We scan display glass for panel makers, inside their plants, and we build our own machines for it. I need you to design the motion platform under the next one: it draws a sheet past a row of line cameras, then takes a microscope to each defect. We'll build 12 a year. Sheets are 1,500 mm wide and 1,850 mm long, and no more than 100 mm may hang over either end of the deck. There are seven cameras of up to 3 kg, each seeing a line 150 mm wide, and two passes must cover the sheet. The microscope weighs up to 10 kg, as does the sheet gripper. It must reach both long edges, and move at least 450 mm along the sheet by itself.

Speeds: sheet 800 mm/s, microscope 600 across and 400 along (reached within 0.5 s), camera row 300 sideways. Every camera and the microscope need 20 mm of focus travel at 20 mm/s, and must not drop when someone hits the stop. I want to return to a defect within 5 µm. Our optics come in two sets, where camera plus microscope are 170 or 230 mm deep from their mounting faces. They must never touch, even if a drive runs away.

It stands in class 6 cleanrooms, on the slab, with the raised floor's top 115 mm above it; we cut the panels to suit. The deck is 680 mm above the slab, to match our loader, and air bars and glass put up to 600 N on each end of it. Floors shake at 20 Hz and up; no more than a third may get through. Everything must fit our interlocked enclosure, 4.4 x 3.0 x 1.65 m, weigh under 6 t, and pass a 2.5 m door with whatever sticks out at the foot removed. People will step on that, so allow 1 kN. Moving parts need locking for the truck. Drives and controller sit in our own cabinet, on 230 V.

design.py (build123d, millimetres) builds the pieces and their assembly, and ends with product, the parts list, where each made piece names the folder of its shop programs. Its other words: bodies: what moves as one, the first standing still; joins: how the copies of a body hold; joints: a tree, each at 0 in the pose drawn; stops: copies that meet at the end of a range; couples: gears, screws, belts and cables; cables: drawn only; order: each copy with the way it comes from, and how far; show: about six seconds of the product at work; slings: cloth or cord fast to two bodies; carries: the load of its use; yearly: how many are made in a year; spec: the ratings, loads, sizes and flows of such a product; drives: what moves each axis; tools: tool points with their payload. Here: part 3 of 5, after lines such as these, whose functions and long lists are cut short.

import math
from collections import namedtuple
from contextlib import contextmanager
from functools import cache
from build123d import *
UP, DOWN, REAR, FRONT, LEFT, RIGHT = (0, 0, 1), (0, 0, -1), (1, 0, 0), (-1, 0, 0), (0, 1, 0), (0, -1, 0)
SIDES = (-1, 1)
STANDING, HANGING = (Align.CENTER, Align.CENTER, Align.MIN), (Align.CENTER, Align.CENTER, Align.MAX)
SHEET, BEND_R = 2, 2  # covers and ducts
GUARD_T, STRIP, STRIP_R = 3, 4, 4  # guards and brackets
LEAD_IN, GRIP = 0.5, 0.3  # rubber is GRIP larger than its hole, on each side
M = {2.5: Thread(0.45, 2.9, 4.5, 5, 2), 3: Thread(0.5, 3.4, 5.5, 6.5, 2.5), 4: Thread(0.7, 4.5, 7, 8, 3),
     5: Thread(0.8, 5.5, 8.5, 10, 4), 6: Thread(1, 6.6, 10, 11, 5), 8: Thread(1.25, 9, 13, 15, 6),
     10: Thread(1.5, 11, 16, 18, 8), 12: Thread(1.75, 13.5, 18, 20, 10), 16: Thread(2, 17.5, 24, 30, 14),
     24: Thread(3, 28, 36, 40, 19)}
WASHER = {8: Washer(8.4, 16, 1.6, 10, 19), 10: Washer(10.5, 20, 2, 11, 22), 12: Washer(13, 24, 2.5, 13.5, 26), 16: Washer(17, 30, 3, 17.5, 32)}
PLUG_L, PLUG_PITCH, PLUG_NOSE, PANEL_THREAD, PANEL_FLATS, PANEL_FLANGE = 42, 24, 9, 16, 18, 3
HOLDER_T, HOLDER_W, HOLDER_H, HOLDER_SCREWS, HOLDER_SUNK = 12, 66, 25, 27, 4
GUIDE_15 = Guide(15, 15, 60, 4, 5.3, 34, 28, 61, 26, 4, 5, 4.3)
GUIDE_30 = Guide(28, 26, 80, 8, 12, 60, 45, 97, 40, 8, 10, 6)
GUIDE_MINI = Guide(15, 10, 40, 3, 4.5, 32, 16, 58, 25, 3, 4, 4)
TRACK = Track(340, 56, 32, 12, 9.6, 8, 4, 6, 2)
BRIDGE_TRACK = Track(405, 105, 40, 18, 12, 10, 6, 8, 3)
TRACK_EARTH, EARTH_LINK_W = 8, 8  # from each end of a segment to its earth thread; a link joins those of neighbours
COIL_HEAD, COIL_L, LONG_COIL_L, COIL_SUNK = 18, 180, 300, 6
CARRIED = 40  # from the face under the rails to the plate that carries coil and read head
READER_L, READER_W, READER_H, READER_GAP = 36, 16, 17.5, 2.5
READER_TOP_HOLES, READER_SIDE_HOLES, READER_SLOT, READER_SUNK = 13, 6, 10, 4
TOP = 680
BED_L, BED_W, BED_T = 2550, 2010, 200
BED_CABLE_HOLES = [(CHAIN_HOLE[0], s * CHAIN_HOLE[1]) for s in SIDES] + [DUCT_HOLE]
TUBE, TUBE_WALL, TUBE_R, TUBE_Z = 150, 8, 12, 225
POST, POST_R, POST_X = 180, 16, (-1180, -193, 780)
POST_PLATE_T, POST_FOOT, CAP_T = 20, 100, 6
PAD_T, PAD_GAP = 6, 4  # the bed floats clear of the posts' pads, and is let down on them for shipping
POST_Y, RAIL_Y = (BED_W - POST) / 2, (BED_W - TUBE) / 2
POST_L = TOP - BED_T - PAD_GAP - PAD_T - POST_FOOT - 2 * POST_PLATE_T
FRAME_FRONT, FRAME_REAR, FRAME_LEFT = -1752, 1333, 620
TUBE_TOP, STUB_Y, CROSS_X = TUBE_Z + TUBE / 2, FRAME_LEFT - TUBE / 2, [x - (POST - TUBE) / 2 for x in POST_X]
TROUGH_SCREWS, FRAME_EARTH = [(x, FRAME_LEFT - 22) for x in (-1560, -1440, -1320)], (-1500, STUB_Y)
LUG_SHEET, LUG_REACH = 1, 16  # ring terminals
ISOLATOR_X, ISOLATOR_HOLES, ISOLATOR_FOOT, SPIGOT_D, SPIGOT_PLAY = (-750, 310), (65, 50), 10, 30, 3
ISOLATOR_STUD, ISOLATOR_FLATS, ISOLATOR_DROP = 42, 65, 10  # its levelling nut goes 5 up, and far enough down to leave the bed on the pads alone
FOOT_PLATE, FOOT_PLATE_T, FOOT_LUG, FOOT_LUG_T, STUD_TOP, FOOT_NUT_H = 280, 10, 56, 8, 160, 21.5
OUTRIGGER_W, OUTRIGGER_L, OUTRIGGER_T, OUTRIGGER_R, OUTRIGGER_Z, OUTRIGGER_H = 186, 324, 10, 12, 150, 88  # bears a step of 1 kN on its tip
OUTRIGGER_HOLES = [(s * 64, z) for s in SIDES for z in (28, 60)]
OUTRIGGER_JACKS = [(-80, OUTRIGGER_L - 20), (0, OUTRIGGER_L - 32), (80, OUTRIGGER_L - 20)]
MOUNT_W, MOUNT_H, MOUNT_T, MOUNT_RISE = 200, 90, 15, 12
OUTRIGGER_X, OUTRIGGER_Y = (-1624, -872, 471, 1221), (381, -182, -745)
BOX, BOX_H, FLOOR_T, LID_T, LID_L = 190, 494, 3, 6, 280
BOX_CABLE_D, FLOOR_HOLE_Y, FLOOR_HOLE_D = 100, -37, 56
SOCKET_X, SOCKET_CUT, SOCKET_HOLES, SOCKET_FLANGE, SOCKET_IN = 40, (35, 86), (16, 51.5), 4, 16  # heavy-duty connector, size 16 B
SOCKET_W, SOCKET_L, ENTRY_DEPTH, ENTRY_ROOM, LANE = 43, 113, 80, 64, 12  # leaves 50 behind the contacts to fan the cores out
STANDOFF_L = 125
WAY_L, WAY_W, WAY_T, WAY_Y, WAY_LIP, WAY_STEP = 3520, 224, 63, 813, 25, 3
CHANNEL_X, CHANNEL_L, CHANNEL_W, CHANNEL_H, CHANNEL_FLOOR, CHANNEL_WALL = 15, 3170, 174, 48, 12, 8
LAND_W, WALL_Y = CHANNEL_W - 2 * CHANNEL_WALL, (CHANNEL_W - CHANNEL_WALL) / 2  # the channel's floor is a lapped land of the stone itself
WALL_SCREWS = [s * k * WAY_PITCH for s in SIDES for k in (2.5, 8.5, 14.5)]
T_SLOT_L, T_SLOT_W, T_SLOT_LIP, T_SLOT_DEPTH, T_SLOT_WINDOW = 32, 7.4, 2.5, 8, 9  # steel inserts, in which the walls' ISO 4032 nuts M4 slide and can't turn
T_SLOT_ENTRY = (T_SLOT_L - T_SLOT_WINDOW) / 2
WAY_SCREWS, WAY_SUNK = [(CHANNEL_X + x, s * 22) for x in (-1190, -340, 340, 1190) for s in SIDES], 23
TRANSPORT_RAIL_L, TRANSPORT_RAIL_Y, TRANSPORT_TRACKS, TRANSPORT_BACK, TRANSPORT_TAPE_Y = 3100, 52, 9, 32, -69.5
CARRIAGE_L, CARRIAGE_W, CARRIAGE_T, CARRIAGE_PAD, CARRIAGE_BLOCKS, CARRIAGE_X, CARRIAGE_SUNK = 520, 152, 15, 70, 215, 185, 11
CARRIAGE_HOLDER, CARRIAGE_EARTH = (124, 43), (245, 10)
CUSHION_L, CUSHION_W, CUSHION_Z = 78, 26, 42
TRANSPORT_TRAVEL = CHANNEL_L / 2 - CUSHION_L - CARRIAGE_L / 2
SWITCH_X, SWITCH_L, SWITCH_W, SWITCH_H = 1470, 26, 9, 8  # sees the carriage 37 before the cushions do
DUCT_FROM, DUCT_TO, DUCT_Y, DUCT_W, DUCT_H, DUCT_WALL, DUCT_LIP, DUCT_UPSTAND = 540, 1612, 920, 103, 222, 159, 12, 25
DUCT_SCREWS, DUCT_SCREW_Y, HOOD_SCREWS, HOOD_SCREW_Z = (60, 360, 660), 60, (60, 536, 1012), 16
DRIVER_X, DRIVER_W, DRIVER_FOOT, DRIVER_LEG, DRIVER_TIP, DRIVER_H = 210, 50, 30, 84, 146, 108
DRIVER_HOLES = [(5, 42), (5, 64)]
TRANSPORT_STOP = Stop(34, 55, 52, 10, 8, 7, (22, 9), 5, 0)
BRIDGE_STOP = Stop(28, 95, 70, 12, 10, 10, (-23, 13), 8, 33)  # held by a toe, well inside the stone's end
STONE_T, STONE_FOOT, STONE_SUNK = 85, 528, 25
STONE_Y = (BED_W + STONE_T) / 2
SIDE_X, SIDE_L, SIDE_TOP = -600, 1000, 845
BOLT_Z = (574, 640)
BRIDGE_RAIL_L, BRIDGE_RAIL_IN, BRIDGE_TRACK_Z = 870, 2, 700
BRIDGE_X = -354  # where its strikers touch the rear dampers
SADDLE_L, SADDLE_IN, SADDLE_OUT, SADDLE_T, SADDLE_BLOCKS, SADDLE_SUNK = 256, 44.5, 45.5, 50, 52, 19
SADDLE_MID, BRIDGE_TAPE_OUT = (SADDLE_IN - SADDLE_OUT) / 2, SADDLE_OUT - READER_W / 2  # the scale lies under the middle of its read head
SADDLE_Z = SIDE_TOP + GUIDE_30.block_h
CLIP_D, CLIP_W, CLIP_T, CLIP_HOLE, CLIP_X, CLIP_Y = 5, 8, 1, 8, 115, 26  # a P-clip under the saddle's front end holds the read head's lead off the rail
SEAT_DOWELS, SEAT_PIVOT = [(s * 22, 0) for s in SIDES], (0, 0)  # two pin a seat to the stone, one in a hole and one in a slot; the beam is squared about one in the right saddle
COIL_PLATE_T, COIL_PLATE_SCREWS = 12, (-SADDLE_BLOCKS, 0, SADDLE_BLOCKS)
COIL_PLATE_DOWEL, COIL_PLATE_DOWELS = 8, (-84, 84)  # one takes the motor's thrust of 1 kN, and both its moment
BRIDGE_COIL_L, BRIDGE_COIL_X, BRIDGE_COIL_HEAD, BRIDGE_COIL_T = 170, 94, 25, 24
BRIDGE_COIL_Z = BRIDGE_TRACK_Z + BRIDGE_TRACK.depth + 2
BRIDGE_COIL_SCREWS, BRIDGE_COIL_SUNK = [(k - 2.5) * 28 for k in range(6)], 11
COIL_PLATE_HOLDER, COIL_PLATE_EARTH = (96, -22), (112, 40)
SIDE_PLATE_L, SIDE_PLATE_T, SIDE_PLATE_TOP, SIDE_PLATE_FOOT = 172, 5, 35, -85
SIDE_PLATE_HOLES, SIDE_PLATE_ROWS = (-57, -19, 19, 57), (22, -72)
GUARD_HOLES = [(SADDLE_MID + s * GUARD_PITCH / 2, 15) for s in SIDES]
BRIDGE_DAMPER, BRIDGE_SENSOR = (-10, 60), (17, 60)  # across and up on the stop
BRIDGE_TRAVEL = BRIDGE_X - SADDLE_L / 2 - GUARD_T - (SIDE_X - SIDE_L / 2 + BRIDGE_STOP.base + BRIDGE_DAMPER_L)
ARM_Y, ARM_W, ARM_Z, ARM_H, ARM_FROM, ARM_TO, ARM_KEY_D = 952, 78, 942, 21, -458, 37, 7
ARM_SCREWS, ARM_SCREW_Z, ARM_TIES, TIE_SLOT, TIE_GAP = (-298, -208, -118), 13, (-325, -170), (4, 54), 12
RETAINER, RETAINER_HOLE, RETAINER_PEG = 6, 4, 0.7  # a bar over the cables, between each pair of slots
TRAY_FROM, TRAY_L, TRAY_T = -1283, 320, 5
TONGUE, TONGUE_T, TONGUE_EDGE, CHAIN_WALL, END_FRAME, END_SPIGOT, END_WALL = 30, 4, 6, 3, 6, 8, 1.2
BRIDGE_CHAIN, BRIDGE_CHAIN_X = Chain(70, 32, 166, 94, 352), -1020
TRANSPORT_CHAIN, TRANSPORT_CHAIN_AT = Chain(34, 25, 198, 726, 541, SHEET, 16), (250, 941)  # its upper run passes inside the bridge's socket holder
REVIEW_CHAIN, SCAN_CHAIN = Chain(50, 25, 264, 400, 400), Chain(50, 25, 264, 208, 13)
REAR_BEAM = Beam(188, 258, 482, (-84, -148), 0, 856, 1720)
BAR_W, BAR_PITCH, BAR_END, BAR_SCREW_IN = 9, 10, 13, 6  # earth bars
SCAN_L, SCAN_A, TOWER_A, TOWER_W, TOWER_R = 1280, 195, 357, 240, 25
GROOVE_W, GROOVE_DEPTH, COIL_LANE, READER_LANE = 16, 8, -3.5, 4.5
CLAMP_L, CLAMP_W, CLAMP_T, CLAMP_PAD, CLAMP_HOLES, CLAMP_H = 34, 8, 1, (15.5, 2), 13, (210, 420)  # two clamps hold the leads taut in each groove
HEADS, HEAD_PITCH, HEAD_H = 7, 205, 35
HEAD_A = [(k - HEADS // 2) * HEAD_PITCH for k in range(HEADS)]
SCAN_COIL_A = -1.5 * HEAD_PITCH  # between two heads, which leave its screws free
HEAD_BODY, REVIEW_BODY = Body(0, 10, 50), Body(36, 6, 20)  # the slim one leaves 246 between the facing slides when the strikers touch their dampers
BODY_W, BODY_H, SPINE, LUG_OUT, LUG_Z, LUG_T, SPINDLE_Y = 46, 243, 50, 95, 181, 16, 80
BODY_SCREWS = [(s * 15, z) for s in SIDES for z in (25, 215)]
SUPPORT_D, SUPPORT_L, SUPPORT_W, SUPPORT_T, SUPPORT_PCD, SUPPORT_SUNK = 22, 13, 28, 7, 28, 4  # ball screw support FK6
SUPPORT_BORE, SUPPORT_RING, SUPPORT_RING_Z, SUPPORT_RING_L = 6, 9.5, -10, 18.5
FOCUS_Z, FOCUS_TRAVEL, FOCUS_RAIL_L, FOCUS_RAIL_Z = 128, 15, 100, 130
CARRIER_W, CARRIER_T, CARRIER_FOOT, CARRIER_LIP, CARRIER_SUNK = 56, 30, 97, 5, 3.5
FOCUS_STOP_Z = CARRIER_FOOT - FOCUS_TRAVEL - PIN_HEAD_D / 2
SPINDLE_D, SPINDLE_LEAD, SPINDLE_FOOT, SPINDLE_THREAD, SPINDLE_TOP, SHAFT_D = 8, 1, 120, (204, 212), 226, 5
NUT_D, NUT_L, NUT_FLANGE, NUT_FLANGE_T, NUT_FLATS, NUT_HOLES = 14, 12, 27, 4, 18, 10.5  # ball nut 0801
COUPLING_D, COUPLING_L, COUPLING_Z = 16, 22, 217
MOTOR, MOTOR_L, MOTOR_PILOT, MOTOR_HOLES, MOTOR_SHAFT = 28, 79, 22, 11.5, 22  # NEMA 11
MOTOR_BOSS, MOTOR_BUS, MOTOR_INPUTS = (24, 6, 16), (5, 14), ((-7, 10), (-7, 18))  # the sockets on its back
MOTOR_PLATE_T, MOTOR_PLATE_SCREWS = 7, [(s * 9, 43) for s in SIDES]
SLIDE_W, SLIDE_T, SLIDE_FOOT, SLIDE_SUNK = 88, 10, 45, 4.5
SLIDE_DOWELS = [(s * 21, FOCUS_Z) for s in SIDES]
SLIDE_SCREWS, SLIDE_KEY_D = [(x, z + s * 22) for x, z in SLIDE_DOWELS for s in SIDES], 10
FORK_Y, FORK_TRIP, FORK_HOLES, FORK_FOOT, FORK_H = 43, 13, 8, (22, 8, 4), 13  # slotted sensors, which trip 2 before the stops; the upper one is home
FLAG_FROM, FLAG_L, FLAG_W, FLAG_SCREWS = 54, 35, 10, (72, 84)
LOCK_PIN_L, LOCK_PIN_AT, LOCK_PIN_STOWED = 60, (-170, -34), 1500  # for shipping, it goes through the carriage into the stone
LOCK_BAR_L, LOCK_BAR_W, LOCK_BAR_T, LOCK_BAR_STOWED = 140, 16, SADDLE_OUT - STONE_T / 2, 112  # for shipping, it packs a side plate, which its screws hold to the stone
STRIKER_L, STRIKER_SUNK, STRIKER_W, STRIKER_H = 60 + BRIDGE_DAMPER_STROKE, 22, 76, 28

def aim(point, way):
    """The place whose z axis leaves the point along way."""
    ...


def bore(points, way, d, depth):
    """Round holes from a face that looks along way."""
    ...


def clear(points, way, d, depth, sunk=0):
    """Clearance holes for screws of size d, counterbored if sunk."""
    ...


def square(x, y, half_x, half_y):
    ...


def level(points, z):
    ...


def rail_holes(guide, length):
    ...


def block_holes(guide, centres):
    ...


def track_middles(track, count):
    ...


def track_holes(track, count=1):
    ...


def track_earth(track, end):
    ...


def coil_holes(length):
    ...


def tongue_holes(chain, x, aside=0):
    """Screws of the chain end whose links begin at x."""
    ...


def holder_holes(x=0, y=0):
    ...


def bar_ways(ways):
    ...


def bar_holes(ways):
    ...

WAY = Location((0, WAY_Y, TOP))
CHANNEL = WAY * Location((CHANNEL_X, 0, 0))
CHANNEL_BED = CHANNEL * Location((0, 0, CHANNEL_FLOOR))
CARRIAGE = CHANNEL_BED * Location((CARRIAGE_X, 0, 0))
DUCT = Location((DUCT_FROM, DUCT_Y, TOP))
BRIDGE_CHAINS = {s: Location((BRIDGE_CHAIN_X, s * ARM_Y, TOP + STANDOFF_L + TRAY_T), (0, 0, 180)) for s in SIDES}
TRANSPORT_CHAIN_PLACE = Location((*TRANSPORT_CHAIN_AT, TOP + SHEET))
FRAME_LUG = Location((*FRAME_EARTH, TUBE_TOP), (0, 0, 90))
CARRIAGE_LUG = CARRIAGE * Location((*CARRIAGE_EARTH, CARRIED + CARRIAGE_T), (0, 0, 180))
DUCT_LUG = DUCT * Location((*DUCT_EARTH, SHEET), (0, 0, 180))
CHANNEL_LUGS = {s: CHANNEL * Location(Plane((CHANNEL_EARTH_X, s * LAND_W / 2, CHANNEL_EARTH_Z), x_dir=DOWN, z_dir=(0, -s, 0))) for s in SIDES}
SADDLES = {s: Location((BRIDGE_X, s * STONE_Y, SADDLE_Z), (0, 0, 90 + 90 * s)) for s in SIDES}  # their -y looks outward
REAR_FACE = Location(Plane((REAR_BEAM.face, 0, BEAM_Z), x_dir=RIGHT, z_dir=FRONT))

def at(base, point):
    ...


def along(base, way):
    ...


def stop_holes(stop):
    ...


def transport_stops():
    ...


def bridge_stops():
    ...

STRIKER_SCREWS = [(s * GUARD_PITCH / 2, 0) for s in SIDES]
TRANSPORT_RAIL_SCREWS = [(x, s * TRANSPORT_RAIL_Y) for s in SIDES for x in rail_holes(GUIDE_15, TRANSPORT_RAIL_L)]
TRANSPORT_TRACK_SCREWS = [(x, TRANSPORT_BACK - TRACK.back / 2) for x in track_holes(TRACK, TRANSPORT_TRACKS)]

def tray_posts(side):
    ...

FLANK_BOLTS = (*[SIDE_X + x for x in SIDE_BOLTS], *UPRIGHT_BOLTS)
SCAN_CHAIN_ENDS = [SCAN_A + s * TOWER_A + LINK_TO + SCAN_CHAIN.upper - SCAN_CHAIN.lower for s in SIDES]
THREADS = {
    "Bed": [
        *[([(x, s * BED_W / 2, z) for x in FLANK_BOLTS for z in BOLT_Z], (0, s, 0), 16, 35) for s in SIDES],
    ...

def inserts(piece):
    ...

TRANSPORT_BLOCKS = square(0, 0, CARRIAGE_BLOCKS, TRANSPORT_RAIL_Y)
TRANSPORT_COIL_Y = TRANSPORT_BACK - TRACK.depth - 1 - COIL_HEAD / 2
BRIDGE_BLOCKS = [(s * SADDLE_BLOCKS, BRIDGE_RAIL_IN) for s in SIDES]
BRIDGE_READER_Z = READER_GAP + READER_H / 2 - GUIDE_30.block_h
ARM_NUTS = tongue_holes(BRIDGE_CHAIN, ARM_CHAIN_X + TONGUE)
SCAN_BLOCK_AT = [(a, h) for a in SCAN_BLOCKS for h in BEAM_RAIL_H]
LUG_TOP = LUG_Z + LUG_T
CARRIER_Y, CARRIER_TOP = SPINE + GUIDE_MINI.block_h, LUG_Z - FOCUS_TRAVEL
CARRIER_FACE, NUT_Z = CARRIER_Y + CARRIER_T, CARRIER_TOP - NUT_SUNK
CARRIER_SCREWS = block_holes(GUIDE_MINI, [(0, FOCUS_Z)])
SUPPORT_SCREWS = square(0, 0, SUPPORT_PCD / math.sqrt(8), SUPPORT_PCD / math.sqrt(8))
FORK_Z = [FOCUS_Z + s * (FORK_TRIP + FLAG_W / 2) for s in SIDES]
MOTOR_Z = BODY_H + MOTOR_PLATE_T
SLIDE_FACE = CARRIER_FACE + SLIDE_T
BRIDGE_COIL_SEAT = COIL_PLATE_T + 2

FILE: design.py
@cache
def make_panel_socket(plug):
    tip = PANEL_FLANGE + PLUG_NOSE
    with BuildPart() as socket:
        with BuildSketch():
            RegularPolygon(PANEL_FLATS / 2, 6, major_radius=False)
        extrude(amount=PANEL_FLANGE)
        Cylinder(PANEL_THREAD / 2, HOLDER_T, align=HANGING)
        Cylinder(plug.thread / 2, tip, align=STANDING)
        with BuildSketch(Plane.XY.offset(tip)):
            Circle(plug.thread / 2 - 2)
            with Locations((plug.thread / 2 - 2, 0)):  # its key
                Rectangle(2, 1.5, mode=Mode.SUBTRACT)
        extrude(amount=-6, mode=Mode.SUBTRACT)
    return socket.part


@cache
def make_plug(plug):
    with BuildPart() as body:
        Cylinder(plug.d / 2, PLUG_L, align=STANDING)
        chamfer(body.edges().sort_by(Axis.Z)[-1], 2.5)
        bore([(0, 0, 0)], DOWN, plug.thread, PLUG_NOSE + 0.5)
    return body.part


@cache
def make_cable_retainer():
    """Snaps between an arm's walls."""
    inner = ARM_W - 2 * SHEET
    with BuildPart() as bar:
        Box(RETAINER, inner - 0.2, RETAINER)
        Cylinder(RETAINER_HOLE / 2 - 0.1, inner + 2 * RETAINER_PEG, rotation=(90, 0, 0))
    return bar.part


@cache
def make_lead_clamp():
    """Lies across a groove."""
    with BuildPart() as bar:
        with BuildSketch():
            SlotOverall(CLAMP_L, CLAMP_W)
        extrude(amount=CLAMP_T)
        with BuildSketch(Plane.XZ):
            with Locations((0, CLAMP_T)):
                Rectangle(*CLAMP_PAD, align=(Align.CENTER, Align.MIN))
            for lane, wire in ((COIL_LANE, POWER), (READER_LANE, SIGNAL)):
                with Locations((lane, CLAMP_T + GROOVE_DEPTH / 2)):
                    Circle(wire.d / 2, mode=Mode.SUBTRACT)
        extrude(amount=CLAMP_W / 2, both=True)
        clear([(s * CLAMP_HOLES, 0, CLAMP_T) for s in SIDES], UP, 3, CLAMP_T)
    return bar.part


@cache
def make_lead_clip():
    """Its screw stands at the origin, and its loop lies toward +x."""
    r = CLIP_D / 2 + CLIP_T
    with BuildPart() as clip:
        with BuildSketch(Plane.XZ):
            with Locations((CLIP_HOLE, 0)):
                Rectangle(CLIP_HOLE + CLIP_W / 2, 2 * CLIP_T, align=(Align.MAX, Align.MIN))
            with Locations((CLIP_HOLE, r)):
                Circle(r)
                Circle(CLIP_D / 2, mode=Mode.SUBTRACT)
        extrude(amount=CLIP_W / 2, both=True)
        clear([(0, 0, 2 * CLIP_T)], UP, 3, 2 * CLIP_T)
    return clip.part


@cache
def make_chain(chain):
    """A closed cleanroom sleeve that rolls like a chain. Its fixed end is at the origin, and the loop lies toward +x."""
    r, back = chain.height / 2, chain.lower - chain.upper
    with BuildPart() as band:
        for inset, mode in ((0, Mode.ADD), (CHAIN_WALL, Mode.SUBTRACT)):
            low, high = inset, chain.t - inset
            with BuildSketch(Plane.XZ):
                with BuildLine():
                    Polyline((chain.lower, high), (0, high), (0, low), (chain.lower, low))
                    ThreePointArc((chain.lower, low), (chain.lower + r - low, r), (chain.lower, chain.height - low))
                    Polyline((chain.lower, chain.height - low), (back, chain.height - low), (back, chain.height - high), (chain.lower, chain.height - high))
                    ThreePointArc((chain.lower, chain.height - high), (chain.lower + r - high, r), (chain.lower, high))
                make_face()
            extrude(amount=chain.w / 2 - inset, both=True, mode=mode)
    return band.part


@cache
def make_chain_end(w, t, drop=0, aside=0):
    """A carrier's rigid end: a tongue for two screws, a frame that grips the cables, and a spigot for the sleeve."""
    with BuildPart() as end:
        with Locations((0, aside / 2, -drop)):
            Box(TONGUE, w + aside, TONGUE_T + drop, align=(Align.MAX, Align.CENTER, Align.MIN))
        with BuildSketch(Plane.YZ):
            Rectangle(w, t, align=(Align.CENTER, Align.MIN))
        extrude(amount=-END_FRAME)
        for inset, start, mode in ((CHAIN_WALL - GRIP, 0, Mode.ADD), (CHAIN_WALL + END_WALL, -END_FRAME, Mode.SUBTRACT)):
            with Locations((start, 0, t / 2)):
                Box(END_SPIGOT - start, w - 2 * inset, t - 2 * inset, align=(Align.MIN, Align.CENTER, Align.CENTER), mode=mode)
        clear([(-TONGUE / 2, aside + s * (w / 2 - TONGUE_EDGE), TONGUE_T) for s in SIDES], UP, 4, TONGUE_T + drop)
    return end.part


@cache
def make_levelling_foot():
    with BuildPart() as foot:
        with BuildSketch():
            SlotCenterToCenter(2 * FOOT_LUG * math.sqrt(2), 30, rotation=45)
        extrude(amount=FOOT_LUG_T)
        with BuildSketch(Plane.XZ):
            Polygon((0, 0), (55, 0), (55, 24), (26, 42), (12, 42), (12, STUD_TOP), (0, STUD_TOP), align=None)
        revolve(axis=Axis.Z)
        with BuildSketch(Plane.XY.offset(42)):
            RegularPolygon(18, 6, major_radius=False)
        extrude(amount=18)
        clear([(s * FOOT_LUG, s * FOOT_LUG, FOOT_LUG_T) for s in SIDES], UP, 8, FOOT_LUG_T)
    return foot.part


@cache
def make_isolator():
    tall = TOP - BED_T - TUBE_TOP
    housing = tall - 30 - ISOLATOR_DROP
    with BuildPart() as isolator:
        with BuildSketch():
            RectangleRounded(160, 126, 6)
        extrude(amount=ISOLATOR_FOOT)
        with BuildSketch(Plane.XZ):
            Polygon((0, ISOLATOR_FOOT), (58, ISOLATOR_FOOT), (58, housing - 10), (40, housing), (ISOLATOR_STUD / 2, housing), (ISOLATOR_STUD / 2, tall - 16),
                    (58, tall - 16), (58, tall), (SPIGOT_D / 2, tall), (SPIGOT_D / 2, tall + 12), (0, tall + 12), align=None)
        revolve(axis=Axis.Z)
        with BuildSketch(Plane.XY.offset(housing)):
            RegularPolygon(ISOLATOR_FLATS / 2, 6, major_radius=False)
        extrude(amount=13)
        clear(level(square(0, 0, *ISOLATOR_HOLES), ISOLATOR_FOOT), UP, 8, ISOLATOR_FOOT)
    return isolator.part


@cache
def make_bed_pad():
    with BuildPart() as pad:
        with BuildSketch():
            RectangleRounded(POST - 4, POST - 4, POST_R)
        extrude(amount=PAD_T)
    return pad.part


@cache
def make_blanking_plug():
    with BuildPart() as plug:
        Cylinder(FLOOR_HOLE_D / 2 + GRIP, FLOOR_T, align=STANDING)
        Cylinder(FLOOR_HOLE_D / 2 + 3, 2, align=HANGING)
    return plug.part


@cache
def make_grommet(hole, length, flanges):
    """Its flanges lie on the face z = 0, and behind a sheet."""
    with BuildPart() as grommet:
        Cylinder(hole / 2 + GRIP * (flanges == 1), length, align=HANGING)
        with Locations(*[(0, 0, z) for z in (0, -length - 1.5)[:flanges]]):
            Cylinder(hole / 2 + 2, 1.5, align=STANDING)
        Cylinder(hole / 2 - 1.5, 4 * length, mode=Mode.SUBTRACT)
    return grommet.part


@cache
def make_earth_lug():
    with BuildPart() as lug:
        with BuildSketch():
            Circle(4)
            Rectangle(LUG_REACH, 4, align=(Align.MIN, Align.CENTER))
            Circle(2.15, mode=Mode.SUBTRACT)
        extrude(amount=LUG_SHEET)
        with BuildSketch(Plane.YZ.offset(LUG_REACH)):
            with Locations((0, 2)):
                RectangleRounded(4, 4, 1)
        extrude(amount=-8)
    return lug.part


@cache
def make_earth_link():
    with BuildPart() as link:
        with BuildSketch():
            SlotCenterToCenter(2 * TRACK_EARTH, EARTH_LINK_W)
        extrude(amount=LUG_SHEET)
        clear([(s * TRACK_EARTH, 0, LUG_SHEET) for s in SIDES], UP, 4, LUG_SHEET)
    return link.part


@cache
def make_standoff():
    with BuildPart() as standoff:
        with BuildSketch():
            RegularPolygon(5, 6, major_radius=False)
        extrude(amount=STANDOFF_L)
        Cylinder(3, 10, align=HANGING)
        inserts("Standoff")
    return standoff.part


@cache
def make_socket():
    with BuildPart() as socket:
        Box(SOCKET_W, SOCKET_L, SOCKET_FLANGE, align=STANDING)
        Box(41, 92, 27, align=STANDING)
        Box(SOCKET_CUT[0] - 1, SOCKET_CUT[1] - 2, SOCKET_IN, align=HANGING)
        with Locations((0, 0, 27)):
            Box(35, 86, 12, align=HANGING, mode=Mode.SUBTRACT)
        clear(level(square(0, 0, *SOCKET_HOLES), SOCKET_FLANGE), UP, 4, SOCKET_FLANGE)
    return socket.part


@cache
def make_cable_entry():
    """Shuts a socket's terminals in from behind, and grips each cable's sheath."""
    with BuildPart() as entry:
        Box(SOCKET_W, SOCKET_L, ENTRY_DEPTH, align=HANGING)
        Box(*SOCKET_CUT, ENTRY_ROOM, align=HANGING, mode=Mode.SUBTRACT)
        with GridLocations(LANE, LANE, 3, 5):
            Cylinder(4.2, ENTRY_DEPTH, align=HANGING, mode=Mode.SUBTRACT)
        inserts("Cable entry")
    return entry.part


@cache
def make_earth_bar(ways):
    with BuildPart() as bar:
        Box(ways * BAR_PITCH + 2 * BAR_END, BAR_W, BAR_W, align=STANDING)
        clear([(x, 0, BAR_W) for x in bar_holes(ways)], UP, 4, BAR_W)
        bore([(x, BAR_W / 2, BAR_W / 2) for x in bar_ways(ways)], LEFT, 4.2, BAR_W)
        with Locations(*[(x, 0, BAR_W) for x in bar_ways(ways)]):  # its terminal screws
            Cylinder(3, 2.5, align=STANDING)
    return bar.part


@cache
def make_focus_motor():
    """Stator, with the brake and the encoder and driver housing behind it."""
    with BuildPart() as motor:
        with BuildSketch() as outline:
            Rectangle(MOTOR, MOTOR)
            chamfer(outline.vertices(), 1.5)
        extrude(amount=MOTOR_L)
        for z in (45, 62):
            with BuildSketch(Plane.XY.offset(z)):
                Rectangle(MOTOR + 2, MOTOR + 2)
                Rectangle(MOTOR - 1.6, MOTOR - 1.6, mode=Mode.SUBTRACT)
            extrude(amount=1, mode=Mode.SUBTRACT)
        with Locations((0, -MOTOR / 2, MOTOR_BUS[1])):
            Box(*MOTOR_BOSS, align=(Align.CENTER, Align.MAX, Align.CENTER))
        for (x, z), d in ((MOTOR_BUS, 8), *[(p, 5) for p in MOTOR_INPUTS]):
            bore([(x, -MOTOR / 2 - MOTOR_BOSS[1], z)], RIGHT, d, MOTOR_BOSS[1] - 1)
        Cylinder(MOTOR_PILOT / 2 - 0.02, 2, align=HANGING)
        bore([(0, 0, -2)], DOWN, SHAFT_D + 0.1, 72)
        bore([(0, 0, 6)], DOWN, 15.4, 34)
        inserts("Focus motor")
    return motor.part


@cache
def make_focus_rotor():
    with BuildPart() as rotor:
        with Locations((0, 0, -MOTOR_SHAFT)):
            Cylinder(SHAFT_D / 2, MOTOR_SHAFT + 69, align=STANDING)
        with Locations((0, 0, 6.1)):
            Cylinder(7.5, 33.8, align=STANDING)
    return rotor.part


@cache
def make_ball_screw():
    shoulder = LUG_TOP + SUPPORT_RING_Z
    with BuildPart() as spindle:
        with Locations((0, 0, SPINDLE_FOOT)):
            Cylinder(SPINDLE_D / 2, shoulder - SPINDLE_FOOT, align=STANDING)
            Cylinder(SUPPORT_BORE / 2, SPINDLE_THREAD[1] - SPINDLE_FOOT, align=STANDING)
            Cylinder(SHAFT_D / 2, SPINDLE_TOP - SPINDLE_FOOT, align=STANDING)
    return spindle.part

@cache
def make_ball_nut():
    with BuildPart() as nut:
        with BuildSketch():
            Circle(NUT_FLANGE / 2)
            Rectangle(NUT_FLANGE, NUT_FLATS, mode=Mode.INTERSECT)
        extrude(amount=NUT_FLANGE_T)
        Cylinder(NUT_D / 2 - 0.02, NUT_L, align=HANGING)
        bore([(0, 0, NUT_FLANGE_T)], UP, SPINDLE_D + 0.1, NUT_L + NUT_FLANGE_T)
        clear([(s * NUT_HOLES, 0, NUT_FLANGE_T) for s in SIDES], UP, 3, NUT_FLANGE_T)
    return nut.part


@cache
def make_ring(outer, inner, length):
    with BuildPart() as ring:
        Cylinder(outer / 2, length, align=STANDING)
        Cylinder(inner / 2, length, align=STANDING, mode=Mode.SUBTRACT)
    return ring.part


@cache
def make_coupling():
    with BuildPart() as coupling:
        add(make_ring(COUPLING_D, SHAFT_D, COUPLING_L))
        for s in SIDES:  # slits of the two clamp hubs
            with Locations((0, 0, COUPLING_L / 2 + s * 8)):
                Box(COUPLING_D, 0.8, 6, align=(Align.MIN, Align.CENTER, Align.CENTER), mode=Mode.SUBTRACT)
    return coupling.part


@cache
def make_screw(d, length):
    """ISO 4762"""
    with BuildPart() as screw:
        Cylinder(M[d].head / 2, d, align=STANDING)
        Cylinder(d / 2, length, align=HANGING)
        with BuildSketch(Plane.XY.offset(d)):
            RegularPolygon(M[d].key / 2, 6, major_radius=False)
        extrude(amount=-0.55 * d, mode=Mode.SUBTRACT)
    return screw.part


@cache
def make_button_screw(d, length):
    """ISO 7380"""
    head, tall = {4: 3.8, 5: 4.75, 8: 7}[d], 0.55 * d
    with BuildPart() as screw:
        Cone(head, head / 2, tall, align=STANDING)
        Cylinder(d / 2, length, align=HANGING)
        with BuildSketch(Plane.XY.offset(tall)):
            RegularPolygon(0.3 * d, 6, major_radius=False)
        extrude(amount=-0.35 * d, mode=Mode.SUBTRACT)
    return screw.part


@cache
def make_countersunk_screw(d, length):
    """ISO 10642"""
    with BuildPart() as screw:
        Cone(d / 2, 1.12 * d, 0.62 * d, align=HANGING)
        Cylinder(d / 2, length, align=HANGING)
        with BuildSketch():
            RegularPolygon(0.3 * d, 6, major_radius=False)
        extrude(amount=-0.4 * d, mode=Mode.SUBTRACT)
    return screw.part


@cache
def make_hexagon(across, tall, d, length=0):
    """A nut, or with a length a bolt."""
    with BuildPart() as part:
        with BuildSketch():
            RegularPolygon(across / 2, 6, major_radius=False)
        extrude(amount=tall)
        if length:
            Cylinder(d / 2, length, align=HANGING)
        else:
            bore([(0, 0, tall)], UP, d, tall)
    return part.part


@cache
def make_washer(d):
    """ISO 7089"""
    return make_ring(WASHER[d].d, WASHER[d].bore, WASHER[d].t)


@cache
def make_dowel(d, length):
    """ISO 2338"""
    with BuildPart() as dowel:
        Cylinder(d / 2, length, align=STANDING)
        chamfer(dowel.edges().filter_by(GeomType.CIRCLE), d / 10)
    return dowel.part


# ---------------------------------------------------------------- assembly, step by step
PLACES, BODIES, JOINS, ORDER, SLINGS, STOPS, DRIVES = {}, {"frame": []}, [], [], [], [], []
JOINTS, COUPLES, TOOLS = [], [], []
BENCHES = [ORDER]
HOME = Location()


def copies(piece, places, body):
    done = PLACES.setdefault(piece, [])
    names = [f"{piece}-{len(done) + k + 1}" for k in range(len(places))]
    done += places
    BODIES.setdefault(body, []).extend(names)
    return names


def step(names, way, travel=None):
    """One straight move, or without a travel a list of moves."""
    BENCHES[-1].append({"put": names, "from": way, "travel": travel} if travel else {"put": names, "path": way})
    return names


def put(piece, places, way=UP, travel=60, body="frame"):
    return step(copies(piece, places, body), way, travel)


def screw(piece, points, way=UP, base=HOME, body="frame", above=8):
    """Screws whose heads bear on the points, which are given in base."""
    length = int(piece.rpartition("x")[2])
    return put(piece, [base * aim(p, way) for p in points], along(base, way), length + above, body)


def screw_on_washers(piece, points, way=UP, base=HOME, body="frame", above=8):
    size, _, length = piece.rpartition(" M")[2].partition("x")
    under = Location((0, 0, -WASHER[int(size)].t))
    put(f"Washer M{size}", [base * aim(p, way) * under for p in points], along(base, way), int(length) + above, body)
    screw(piece, points, way, base, body, above)


@contextmanager
def bench(name, way, travel=None):
    """A group that is built aside and then brought in."""
    BENCHES.append([])
    yield
    steps = BENCHES.pop()
    BENCHES[-1].append({"group": name, "steps": steps})
    step(["@" + name], way, travel)


def join(first, second, how):
    JOINS.extend([a, b, how] for a, b in zip(first, second))


def stop(joint, value, moving, fixed):
    STOPS.append({"joint": joint, "at": value, "between": [moving, fixed]})


def fit_earth(base, length=8, body="frame"):
    """A serrated lug under a screw of its own, in a thread that is kept free of the coat."""
    put("Earth lug", [base], along(base, UP), 20, body)
    screw(f"Earth screw M4x{length}", [(0, 0, LUG_SHEET)], UP, base, body)


def fit_earth_links(track, count, base, body="frame"):
    """Straps each segment of a magnet track to the next."""
    joints = [(x + track.length / 2, track.back / 2) for x in track_middles(track, count)[:-1]]
    put("Earth link", [base * Location(p) for p in level(joints, track.thick)], along(base, UP), 20, body)
    screw("Earth screw M4x8", [(x + s * TRACK_EARTH, y, track.thick + LUG_SHEET) for x, y in joints for s in SIDES], UP, base, body)


def fit_earth_stud(sheet, lug, body):
    """A stud is pressed into the sheet before coating. It and a patch round it are masked, for a serrated lug and a nut."""
    join(put("Earth stud", [lug * Location((0, 0, -SHEET))], along(lug, DOWN), 15, body), sheet, "press")
    put("Earth lug", [lug], along(lug, UP), 15, body)
    put("Earth nut", [lug * Location((0, 0, LUG_SHEET))], along(lug, UP), 15, body)


def fit_sockets(holders, kinds, body):
    """One holder or a stack of two, each with the kinds of socket at its -y and its +y. The plugs go in last."""
    mouths = []
    for holder, pair in zip(holders, kinds):
        own = [(kind, holder * aim((-HOLDER_T / 2, s * PLUG_PITCH / 2, HOLDER_H / 2), FRONT)) for s, kind in zip(SIDES, pair) if kind]
        with bench(f"socket holder {len(PLACES.get('Socket holder', ())) + 1}", along(holder, UP), 40):
            put("Socket holder", [holder], body=body)
            for kind, mouth in own:
                put(kind + " socket", [mouth], along(mouth, UP), 20, body)
        mouths += own
    screw(f"Screw M4x{len(holders) * HOLDER_H + 5}", level(holder_holes(), HOLDER_H - HOLDER_SUNK), UP, holders[-1], body)
    for kind, mouth in mouths:
        put(kind + " plug", [mouth * Location((0, 0, PANEL_FLANGE))], along(mouth, UP), PLUG_NOSE + 3, body)


def fit_sensor_plug(base, y, z, body):
    put("Sensor plug", [base * Location(Plane((0, y, z), x_dir=DOWN, z_dir=FRONT))], along(base, REAR), 10, body)


def fit_nuts(sheet, points, way, base, body):
    nuts = put("Clinch nut", [base * aim(p, way) for p in points], along(base, way), 6, body)
    join(nuts, sheet * len(nuts), "press")


def fit_grommet(piece, place, sheet, body):
    join(put(piece, [place], along(place, UP), 20, body), sheet, "snap")


def fit_frame():
    """All joins of the frame are MAG fillet and butt welds."""
    corners = [(x, s * POST_Y) for x in POST_X for s in SIDES]
    foot = POST_FOOT + POST_PLATE_T
    posts = put("Post", [Location((x, y, foot)) for x, y in corners])
    lengthwise = lambda piece, ys: put(piece, [Location((0, y, TUBE_Z)) for y in ys], UP, 400)
    crosswise = lambda piece, xs: put(piece, [Location((x, 0, TUBE_Z), (0, 0, 90)) for x in xs], UP, 400)
    both = [s * RAIL_Y for s in SIDES]
    cross = crosswise("Cross rail", CROSS_X)
    join([c for c in cross for _ in SIDES], posts, "weld")
    front, middle, tail = (lengthwise(piece, both) for piece in ("Front side rail", "Middle side rail", "Tail rail"))
    join(front + front + middle + middle + tail, posts[:4] + posts[2:] + posts[4:], "weld")
    nose, stub = lengthwise("Nose rail", both[:1]), lengthwise("Stub rail", [STUB_Y])
    head, rear = crosswise("Front rail", [FRAME_FRONT + TUBE / 2]), crosswise("Rear rail", [FRAME_REAR - TUBE / 2])
    join(nose + stub + head * 2 + rear * 2, posts[:1] + cross[:1] + nose + stub + tail, "weld")
    join(put("Post plate", [Location((x, y, POST_FOOT)) for x, y in corners], DOWN), posts, "weld")
    crowns = put("Post plate", [Location((x, y, foot + POST_L)) for x, y in corners])
    join(crowns, posts, "weld")
    join(put("End cap", [aim((FRAME_FRONT + CAP_T, -RAIL_Y, TUBE_Z), FRONT)], FRONT), nose, "weld")
    join(put("End cap", [aim((FRAME_FRONT + TUBE / 2, FRAME_LEFT - CAP_T, TUBE_Z), LEFT)], LEFT), head, "weld")
    join(put("End cap", [aim((FRAME_REAR - CAP_T, y, TUBE_Z), REAR) for y in both], REAR), tail, "weld")
    ends = [(FRAME_FRONT + TUBE / 2, -RAIL_Y), (FRAME_FRONT + TUBE / 2, STUB_Y), *[(FRAME_REAR - TUBE / 2, y) for y in both]]
    under = TUBE_Z - TUBE / 2 - POST_PLATE_T
    join(put("Foot pad", [Location((x, y, under)) for x, y in ends], DOWN), nose + head + tail, "weld")

    faces = [(Location((x, -BED_W / 2, OUTRIGGER_Z), (0, 0, 180)), rail) for x, rail in zip(OUTRIGGER_X, (nose[0], front[0], middle[0], tail[0]))]
    faces += [(Location((FRAME_FRONT, y, OUTRIGGER_Z), (0, 0, 90)), head[0]) for y in OUTRIGGER_Y]
    faces += [(Location((x, BED_W / 2, OUTRIGGER_Z)), rail) for x, rail in zip(OUTRIGGER_X[1:], (front[1], middle[1], tail[1]))]
    faces += [(Location((FRAME_REAR, y, OUTRIGGER_Z), (0, 0, -90)), rear[0]) for y in OUTRIGGER_Y[:2]]
    for face, rail in faces:
        join(put("Outrigger mount", [face * Location(Plane(origin=(0, 0, 0), x_dir=FRONT, z_dir=LEFT))], along(face, LEFT)), [rail], "weld")

    for k, ((x, y), z) in enumerate([(p, POST_FOOT) for p in corners] + [(p, under) for p in ends]):
        with bench(f"foot {k + 1}", DOWN, 80):
            put("Foot plate", [Location((x, y, 0))])
            put("Levelling foot", [Location((x, y, FOOT_PLATE_T))])
            screw("Bolt M8x16", [(x + s * FOOT_LUG, y + s * FOOT_LUG, FOOT_PLATE_T + FOOT_LUG_T) for s in SIDES])
            put("Foot nut", [Location((x, y, z - FOOT_NUT_H))], UP, 100)
    for face, _ in faces:
        base = face * Location((0, MOUNT_T, 0))
        put("Outrigger", [base], along(base, LEFT))
        screw("Screw M8x20", [(x, OUTRIGGER_T, z) for x, z in OUTRIGGER_HOLES], LEFT, base)
        screw("Button screw M8x35", level(OUTRIGGER_JACKS, 0), UP, base)
    put("Cable trough", [HOME], UP, 220)
    screw("Screw M6x10", level(TROUGH_SCREWS, TUBE_TOP + SHEET))
    fit_earth(FRAME_LUG)

    stands = [(x, y) for x in ISOLATOR_X for y in both]
    isolators = put("Isolator", [Location((x, y, TUBE_TOP)) for x, y in stands], UP, 200)
    screw("Screw M8x20", [p for x, y in stands for p in level(square(x, y, *ISOLATOR_HOLES), TUBE_TOP + ISOLATOR_FOOT)])
    pads = put("Bed pad", [Location((x, y, TOP - BED_T - PAD_GAP - PAD_T)) for x, y in corners])
    join(pads, crowns, "glue")
    with bench("bed", UP, 100):
        bed = put("Bed", [HOME])
        join(put("Bed grommet", [aim((x, y, TOP - BED_T), DOWN) for x, y in BED_CABLE_HOLES], DOWN, 30), bed * len(BED_CABLE_HOLES), "press")
    # The bed floats on the four isolators alone, at 8 Hz, with 15 kN on each rear one. Their spigots keep it from sliding off.
    join(bed * len(isolators), isolators, "rests")


def fit_stones():
    put("Transport beam", [WAY], UP, 100)
    screw_on_washers("Screw M10x60", level(WAY_SCREWS, -WAY_SUNK), UP, WAY)
    put("Lock pin", [WAY * aim((LOCK_PIN_STOWED, 0, -WAY_T), DOWN)], DOWN, 20)
    for s, track, post in ((-1, "Right track", "Right upright"), (1, "Left track", "Left upright")):
        put(track, [Location((SIDE_X, s * STONE_Y, 0))], (0, s, 0))
        put(post, [Location((0, s * STONE_Y, 0))], (0, s, 0))
        screw_on_washers("Screw M16x90", [(x, s * (BED_W / 2 + STONE_T - STONE_SUNK), z) for x in FLANK_BOLTS for z in BOLT_Z], (0, s, 0))
        stowed = Location(Plane((SIDE_X + LOCK_BAR_STOWED, s * STONE_Y, STONE_FOOT), x_dir=REAR, z_dir=DOWN))
        put("Lock bar", [stowed], DOWN, 20)
        screw("Screw M5x20", [(x, 0, LOCK_BAR_T) for x in SIDE_PLATE_HOLES], UP, stowed)


def fit_reader(base, screw_name, head_z, body):
    put("Reader spacer", [base], along(base, DOWN), 30, body)
    put("Read head", [base], along(base, DOWN), 30, body)
    screw(screw_name, [(s * READER_TOP_HOLES, 0, head_z) for s in SIDES], UP, base, body)


def fit_chain(piece, ends, chain, base, screw_name, fixed, moving):
    rise = (chain.lower - chain.upper, 0, chain.height - chain.t)
    sleeve = copies(piece, [base], moving if chain.upper > 2 * chain.lower else fixed)
    brackets = copies(ends[0], [base], fixed) + copies(ends[-1], [base * Location(rise)], moving)
    BENCHES[-1].append({"put": sleeve + brackets, "in_place": "threaded"})  # it comes with its ends on, and is curled and laid in by hand
    join(sleeve * 2, brackets, "press")
    SLINGS.append([*sleeve, fixed, moving])  # it carries itself and rolls at one radius, and the dampers end the travel before it is taut
    screw(screw_name, level(tongue_holes(chain, 0, chain.aside), TONGUE_T), UP, base, fixed)
    screw("Screw M4x8", level(tongue_holes(chain, rise[0]), rise[2] + TONGUE_T), UP, base, moving, 60)


def bridge_lugs(s):
    """The earth lugs of one side: on the front magnet track, and on the coil plate."""
    x, z, _ = track_earth(BRIDGE_TRACK, -1)
    track = (SIDE_X + SIDE_L / 2 - 1.5 * BRIDGE_TRACK.length + x, s * (BED_W / 2 - BRIDGE_TRACK.thick), BRIDGE_TRACK_Z + z)
    plate = (BRIDGE_X + COIL_PLATE_EARTH[0], s * (STONE_Y - SADDLE_IN - COIL_PLATE_T), SADDLE_Z + COIL_PLATE_EARTH[1])
    return [Location(Plane(point, x_dir=FRONT, z_dir=(0, -s, 0))) for point in (track, plate)]


def bridge_holder(s):
    """On a coil plate's inner face. Its upper socket is the one toward s."""
    x, z = COIL_PLATE_HOLDER
    return Location(Plane((BRIDGE_X + x, s * (STONE_Y - SADDLE_IN - COIL_PLATE_T), SADDLE_Z + z), x_dir=REAR, z_dir=(0, -s, 0)))


def fit_bridge_side(s):
    stone, saddle, inward = Location((SIDE_X, s * STONE_Y, 0)), SADDLES[s], (0, -s, 0)
    rail = stone * Location((0, -s * BRIDGE_RAIL_IN, SIDE_TOP))
    put("Bridge rail", [rail])
    screw("Screw M8x30", [(x, 0, GUIDE_30.h - GUIDE_30.sunk) for x in rail_holes(GUIDE_30, BRIDGE_RAIL_L)], UP, rail)
    join(put("Bridge scale", [stone * Location((0, s * BRIDGE_TAPE_OUT, SIDE_TOP))]), ["Right track-1" if s < 0 else "Left track-1"], "glue")
    flank = lambda x: Location(Plane((x, s * BED_W / 2, BRIDGE_TRACK_Z), x_dir=(s, 0, 0), z_dir=inward))
    magnets = flank(SIDE_X + SIDE_L / 2 - BRIDGE_TRACK.length)
    tracks = [put("Bridge magnets", [magnets * Location((x, 0, 0))], UP, 160)[0] for x in track_middles(BRIDGE_TRACK, 2)]
    screw("Screw M6x45", [(x, BRIDGE_TRACK.back / 2, BRIDGE_TRACK.thick - BRIDGE_TRACK.sunk) for x in track_holes(BRIDGE_TRACK, 2)], UP, magnets)
    fit_earth(bridge_lugs(s)[0])
    fit_earth_links(BRIDGE_TRACK, 2, magnets)

    for x, y in BRIDGE_BLOCKS:
        put("Bridge block", [Location((BRIDGE_X + x, s * (STONE_Y - y), SIDE_TOP))], REAR, 332, "bridge")
    dampers = []
    for end, place in zip(SIDES, bridge_stops()):
        base = stone * place
        with bench(f"bridge stop {s:+} {end:+}", (end, 0, 0), 80):
            put("Bridge stop", [base])
            put("Limit sensor", [base * aim((0, *BRIDGE_SENSOR), FRONT)], along(base, FRONT), 30)
        screw("Screw M8x25", level(stop_holes(BRIDGE_STOP), BRIDGE_STOP.floor), UP, base)
        fit_sensor_plug(base, *BRIDGE_SENSOR, "frame")
        dampers += put("Bridge damper", [base * aim((0, *BRIDGE_DAMPER), FRONT)], [along(base, (-12, 0, 0)), (0, 0, 60)], None)
    clip = Location(Plane((BRIDGE_X - CLIP_X + CLIP_HOLE, s * (STONE_Y - CLIP_Y), SADDLE_Z), x_dir=FRONT, z_dir=DOWN))
    rear = Location(Plane((BRIDGE_X + SADDLE_L / 2, s * (STONE_Y - SADDLE_MID), SADDLE_Z + GUARD_HOLES[0][1]), x_dir=LEFT, z_dir=REAR))
    with bench(f"saddle {s:+}", UP, 60):
        put("Saddle", [saddle], body="bridge")
        striker = put("Striker", [rear], REAR, 20, "bridge")
        screw("Screw M5x60", level(STRIKER_SCREWS, STRIKER_L - STRIKER_SUNK), UP, rear, "bridge")
        put("Lead clip", [clip], DOWN, 20, "bridge")
        screw("Screw M3x8", [(0, 0, 2 * CLIP_T)], UP, clip, "bridge")
    screw("Screw M8x40", level(block_holes(GUIDE_30, BRIDGE_BLOCKS), SADDLE_T - SADDLE_SUNK), UP, saddle, "bridge")
    if s < 0:
        put("Dowel 10x30", [saddle * Location((*SEAT_PIVOT, SADDLE_T - 15))], UP, 30, "bridge")

    plate, coil_at = Location((BRIDGE_X, s * (STONE_Y - SADDLE_IN - COIL_PLATE_T / 2), SADDLE_Z)), flank(BRIDGE_X + BRIDGE_COIL_X)
    with bench(f"bridge coil {s:+}", UP, 260):
        hanger = put("Coil plate", [plate], body="bridge")
        coil = put("Bridge coil", [coil_at], inward, 40, "bridge")
        screw("Screw M6x25", [(x, BRIDGE_COIL_Z - BRIDGE_TRACK_Z + BRIDGE_COIL_HEAD / 2, BRIDGE_COIL_SEAT + BRIDGE_COIL_T - BRIDGE_COIL_SUNK) for x in BRIDGE_COIL_SCREWS], UP, coil_at, "bridge")
    screw("Screw M6x25", [(x, -s * COIL_PLATE_T / 2, SADDLE_T / 2) for x in COIL_PLATE_SCREWS], inward, plate, "bridge")
    dowels = put("Dowel 8x24", [plate * aim((x, -s * COIL_PLATE_T / 2, SADDLE_T / 2), (0, s, 0)) for x in COIL_PLATE_DOWELS], inward, 30, "bridge")
    join(dowels, hanger * len(dowels), "press")
    fit_earth(bridge_lugs(s)[1], body="bridge")
    fit_sockets([bridge_holder(s)], [("Encoder", "Motor")[::s]], "bridge")

    outside = saddle * Location((0, -SADDLE_OUT, 0))
    with bench(f"bridge reader {s:+}", (0, s, 0), 60):
        put("Side plate", [outside], body="bridge")
        put("Read head", [outside * Location((0, READER_W / 2, -GUIDE_30.block_h))], inward, 30, "bridge")
        screw("Screw M3x10", [(t * READER_SIDE_HOLES, -SIDE_PLATE_T, BRIDGE_READER_Z) for t in SIDES], RIGHT, outside, "bridge")
    screw("Screw M5x16", [(x, -SIDE_PLATE_T, SIDE_PLATE_ROWS[0]) for x in SIDE_PLATE_HOLES], RIGHT, outside, "bridge")

    front = Location((BRIDGE_X - SADDLE_L / 2, s * (STONE_Y - SADDLE_MID), SADDLE_Z))
    guard = put("Saddle guard", [front], UP, 100, "bridge")
    screw("Screw M5x12", [(-GUARD_T, y - SADDLE_MID, z) for y, z in GUARD_HOLES], FRONT, front, "bridge")
    arm = Location((BRIDGE_X, s * ARM_Y, ARM_Z))
    with bench(f"chain arm {s:+}", UP, 60):
        channel = put("Right arm" if s < 0 else "Left arm", [arm], body="bridge")
        fit_nuts(channel, level(ARM_NUTS, 0), DOWN, arm, "bridge")
    screw("Screw M4x12", [(x, s * (ARM_W / 2 - SHEET), ARM_SCREW_Z) for x in ARM_SCREWS], inward, arm, "bridge")
    join(put("Cable retainer", [arm * Location((x, 0, ARM_SCREW_Z)) for x in ARM_TIES], UP, 20, "bridge"), channel * len(ARM_TIES), "snap")

    for value, struck, damper in zip((-BRIDGE_TRAVEL, 0), guard + striker, dampers):
        stop("bridge", value, struck, damper)

    put("Standoff", [Location((x, y, TOP)) for x, y in tray_posts(s)], UP, 30)
    put("Right tray" if s < 0 else "Left tray", [Location((TRAY_FROM, s * ARM_Y, TOP + STANDOFF_L))], UP, 30)
    screw("Countersunk screw M5x16", level(tray_posts(s), TOP + STANDOFF_L + TRAY_T))
    fit_chain("Bridge chain", ["Bridge chain end"], BRIDGE_CHAIN, BRIDGE_CHAINS[s], "Screw M4x8", "frame", "bridge")
    return [tracks[0 if s < 0 else 1], *coil]


TRANSPORT_TRACK = Location((0, TRANSPORT_BACK, 0), (0, 0, 180))
TRANSPORT_LUG = CHANNEL_BED * TRANSPORT_TRACK * Location((track_middles(TRACK, TRANSPORT_TRACKS)[-1], 0, 0)) * Location(track_earth(TRACK, 1))
TRANSPORT_HOLDER = CARRIAGE * Location((*CARRIAGE_HOLDER, CARRIED + CARRIAGE_T))


def fit_transport():
    put("Transport rail", [CHANNEL_BED * Location((0, s * TRANSPORT_RAIL_Y, 0)) for s in SIDES])
    screw("Screw M4x20", level(TRANSPORT_RAIL_SCREWS, GUIDE_15.h - GUIDE_15.sunk), UP, CHANNEL_BED)
    join(put("Transport scale", [CHANNEL_BED * Location((0, TRANSPORT_TAPE_Y, 0))]), ["Transport beam-1"], "glue")
    tracks = [put("Magnets", [CHANNEL_BED * TRANSPORT_TRACK * Location((x, 0, 0))])[0] for x in track_middles(TRACK, TRANSPORT_TRACKS)]
    screw("Screw M4x35", level(TRANSPORT_TRACK_SCREWS, TRACK.thick - TRACK.sunk), UP, CHANNEL_BED)
    fit_earth(TRANSPORT_LUG)
    fit_earth_links(TRACK, TRANSPORT_TRACKS, CHANNEL_BED * TRANSPORT_TRACK)

    top = CARRIED + CARRIAGE_T
    with bench("transport carriage", REAR, (CHANNEL_L + CARRIAGE_L) / 2):
        carriage = put("Carriage", [CARRIAGE], body="transport")
        put("Transport block", [CARRIAGE * Location((x, y, 0)) for x, y in TRANSPORT_BLOCKS], DOWN, 30, "transport")
        screw("Screw M4x20", level(block_holes(GUIDE_15, TRANSPORT_BLOCKS), top - CARRIAGE_SUNK), UP, CARRIAGE, "transport")
        coil = put("Transport coil", [CARRIAGE * TRANSPORT_TRACK], DOWN, 50, "transport")
        screw("Screw M4x16", [(x, TRANSPORT_COIL_Y, top - 5) for x in coil_holes(LONG_COIL_L)], UP, CARRIAGE, "transport")
        fit_reader(CARRIAGE * Location((0, TRANSPORT_TAPE_Y, 0)), "Screw M3x35", top - READER_SUNK, "transport")
    for s in SIDES:
        put("Wall nut", [WAY * Location((x, s * WALL_Y, -T_SLOT_LIP), (180, 0, 0)) for x in WALL_SCREWS], [(T_SLOT_ENTRY, 0, 0), (0, 0, 30)], None)
        with bench(f"channel wall {s:+}", UP, 100):
            put("Channel wall", [CHANNEL * Location((0, s * WALL_Y, 0))])
            fit_earth(CHANNEL_LUGS[s])
        screw("Screw M4x55", [(x, s * WALL_Y, CHANNEL_H) for x in WALL_SCREWS], UP, WAY)
    driver = CARRIAGE * Location((DRIVER_X, 0, top))
    put("Chain driver", [driver], UP, 30, "transport")
    screw("Screw M5x12", level(DRIVER_HOLES, STRIP), UP, driver, "transport")
    fit_earth(CARRIAGE_LUG, body="transport")
    fit_sockets([TRANSPORT_HOLDER], [("Motor", "Encoder")], "transport")

    for place in transport_stops():
        base, end = WAY * place, math.copysign(1, place.position.X)
        put("Transport stop", [base])
        screw("Screw M5x20", level(stop_holes(TRANSPORT_STOP), TRANSPORT_STOP.floor), UP, base, above=TRANSPORT_STOP.h)
        cushion = put("Front cushion" if end < 0 else "Rear cushion", [base * Location((0, 0, CUSHION_Z))])
        stop("transport", end * TRANSPORT_TRAVEL - CARRIAGE_X, *carriage, *cushion)
        screw("Screw M6x20", [(TRANSPORT_STOP.wall, 0, CUSHION_Z)], REAR, base)
    put("Limit switch", [CHANNEL * Location((end * SWITCH_X, -WALL_Y, CHANNEL_H), (0, 0, 90 - 90 * end)) for end in SIDES])
    screw("Screw M3x16", [(end * SWITCH_X, -WALL_Y, CHANNEL_H + SWITCH_H) for end in SIDES], UP, CHANNEL)

    with bench("duct base", UP, 200):
        fit_nuts(put("Duct base", [DUCT]), [(x, DUCT_W - 2 * SHEET, HOOD_SCREW_Z) for x in HOOD_SCREWS], RIGHT, DUCT, "frame")
    screw("Screw M5x12", [(x, DUCT_SCREW_Y, SHEET) for x in DUCT_SCREWS], UP, DUCT)
    fit_earth(DUCT_LUG, 12)
    fit_chain("Transport chain", ["Transport chain foot", "Transport chain end"], TRANSPORT_CHAIN, TRANSPORT_CHAIN_PLACE, "Screw M4x16", "frame", "transport")
    with bench("duct hood", UP, 240):
        join(put("Duct hood", [DUCT]), put("Duct end", [DUCT * Location((DUCT_TO - DUCT_FROM - SHEET, 0, 0))], REAR, 30), "weld")
    screw("Button screw M4x8", [(x, DUCT_W, HOOD_SCREW_Z) for x in HOOD_SCREWS], LEFT, DUCT)

    JOINTS.append({"name": "transport", "type": "slide", "on": "frame", "moves": "transport", "at": at(CARRIAGE, (0, 0, top)), "axis": REAR,
                   "range": [-TRANSPORT_TRAVEL - CARRIAGE_X, TRANSPORT_TRAVEL - CARRIAGE_X]})
    DRIVES.append({"joint": "transport", "by": [tracks[3], *coil], "rated": 175, "peak": 875, "speed": 800})
    TOOLS.append({"on": carriage[0], "at": at(CARRIAGE, (0, 0, top)), "payload_kg": 10})

def fit_focus(name, base, carrier, piece, kind, payload):
    """One focus stage, built and aligned on the bench; it goes on and comes off whole. Its slide and its spindle are bodies of their own."""
    spindle, out, beside = name + " spindle", along(base, LEFT), along(base, FRONT)
    aside = [60 * v for v in out]
    upright_on = lambda z: base * Location(Plane((0, SPINE, z), x_dir=UP, z_dir=LEFT))
    on_axis = lambda z: base * Location((0, SPINDLE_Y, z))
    on_side = lambda width, y, z: base * Location(Plane((-width / 2, y, z), x_dir=UP, z_dir=FRONT))
    with bench(name + " stage", out, 40):
        body = put(piece, [base], body=carrier)
        put("Focus rail", [upright_on(FOCUS_RAIL_Z)], out, 60, carrier)
        screw("Screw M3x12", [(x, 0, GUIDE_MINI.h - GUIDE_MINI.sunk) for x in rail_holes(GUIDE_MINI, FOCUS_RAIL_L)], UP, upright_on(FOCUS_RAIL_Z), carrier)
        put("Focus block", [upright_on(FOCUS_Z)], [(0, 0, -78), aside], None, name)

        with bench(spindle, [(0, 0, -48), aside]):
            lift = put("Nut carrier", [base], body=name)
            nut, shaft = step(copies("Ball nut", [on_axis(NUT_Z)], name) + copies("Ball screw", [on_axis(0)], spindle), UP, 50)
            screw("Screw M3x10", [(s * NUT_HOLES, 0, NUT_FLANGE_T) for s in SIDES], UP, on_axis(NUT_Z), name)
        screw("Screw M3x30", [(x, CARRIER_FACE - CARRIER_SUNK, z) for x, z in CARRIER_SCREWS], LEFT, base, name)
        step(copies("Support housing", [on_axis(LUG_TOP)], carrier) + copies("Support rings", [on_axis(LUG_TOP + SUPPORT_RING_Z)], spindle), UP, 60)
        put("Lock nut", [on_axis(LUG_TOP + SUPPORT_RING_Z + SUPPORT_RING_L)], UP, 50, spindle)
        screw("Screw M3x10", level(SUPPORT_SCREWS, SUPPORT_T - SUPPORT_SUNK), UP, on_axis(LUG_TOP), carrier)
        coupling = put("Coupling", [on_axis(COUPLING_Z)], UP, 40, spindle)

        with bench(name + " motor", UP, 40):
            put("Motor plate", [base * Location((0, 0, BODY_H))], body=carrier)
            motor, rotor = step(copies("Focus motor", [on_axis(MOTOR_Z)], carrier) + copies("Focus rotor", [on_axis(MOTOR_Z)], spindle), UP, 40)
            screw("Screw M2.5x10", level(square(0, SPINDLE_Y, MOTOR_HOLES, MOTOR_HOLES), BODY_H), DOWN, base, carrier)
        screw("Screw M4x16", level(MOTOR_PLATE_SCREWS, MOTOR_Z), UP, base, carrier)
        join(coupling * 2, [shaft, rotor], "clamp")
        stop(name, -FOCUS_TRAVEL, *lift, *put("Stop screw", [base * aim((0, SPINE, FOCUS_STOP_Z), LEFT)], out, 40, carrier))
        stop(name, FOCUS_TRAVEL, *lift, *body)

        flag = on_side(CARRIER_W, 0, FOCUS_Z)
        put("Sensor flag", [flag], beside, 20, name)
        screw("Screw M3x8", [(0, y, SHEET) for y in FLAG_SCREWS], UP, flag, name)
        forks = [on_side(BODY_W, FORK_Y, z) for z in FORK_Z]
        put("Fork sensor", forks, beside, 20, carrier)
        screw("Screw M3x10", [at(fork, (s * FORK_HOLES, 0, FORK_FOOT[2])) for fork in forks for s in SIDES], beside, body=carrier)
        dowels = put("Dowel 4x12", [base * aim((x, CARRIER_FACE - 6, z), LEFT) for x, z in SLIDE_DOWELS], out, 20, name)
        join(dowels, lift * len(dowels), "press")
        slide = put("Focus slide", [base], out, 30, name)
        screw("Screw M4x16", [(x, SLIDE_FACE - SLIDE_SUNK, z) for x, z in SLIDE_SCREWS], LEFT, base, name)
    screw(f"Screw M5x{kind.screw}", [(x, SPINE - kind.sunk, z) for x, z in BODY_SCREWS], LEFT, base, carrier, SLIDE_FACE - SPINE + 15)

    JOINTS.append({"name": name, "type": "slide", "on": carrier, "moves": name, "at": at(base, (0, CARRIER_Y, FOCUS_Z)), "axis": UP, "range": [-FOCUS_TRAVEL, FOCUS_TRAVEL]})
    JOINTS.append({"name": spindle, "type": "hinge", "on": carrier, "moves": spindle, "at": at(base, (0, SPINDLE_Y, LUG_TOP)), "axis": UP})
    COUPLES.append({"follows": spindle, "drive": name, "ratio": -360 / SPINDLE_LEAD, "between": [shaft, nut], "unit": True})
    DRIVES.append({"joint": name, "by": [motor, rotor], "rated": 250, "peak": 400, "speed": 20, "brake": True})
    TOOLS.append({"on": slide[0], "at": at(base, (0, SLIDE_FACE, 90)), "payload_kg": payload})


Cross = namedtuple("Cross", "name fixed face beam plate middle length blocks coil reader towers heads head_h body chain chain_name chain_ends prefix rail skirt")
SCAN = Cross("scan", "frame", REAR_FACE, REAR_BEAM, "Head plate", SCAN_A, SCAN_L, SCAN_BLOCK_AT, SCAN_COIL_A, TOWER_A, (-TOWER_A, TOWER_A),
             HEAD_A, HEAD_H, HEAD_BODY, SCAN_CHAIN, "Scan chain", SCAN_CHAIN_ENDS, "Rear", "Beam rail", "Wide skirt")
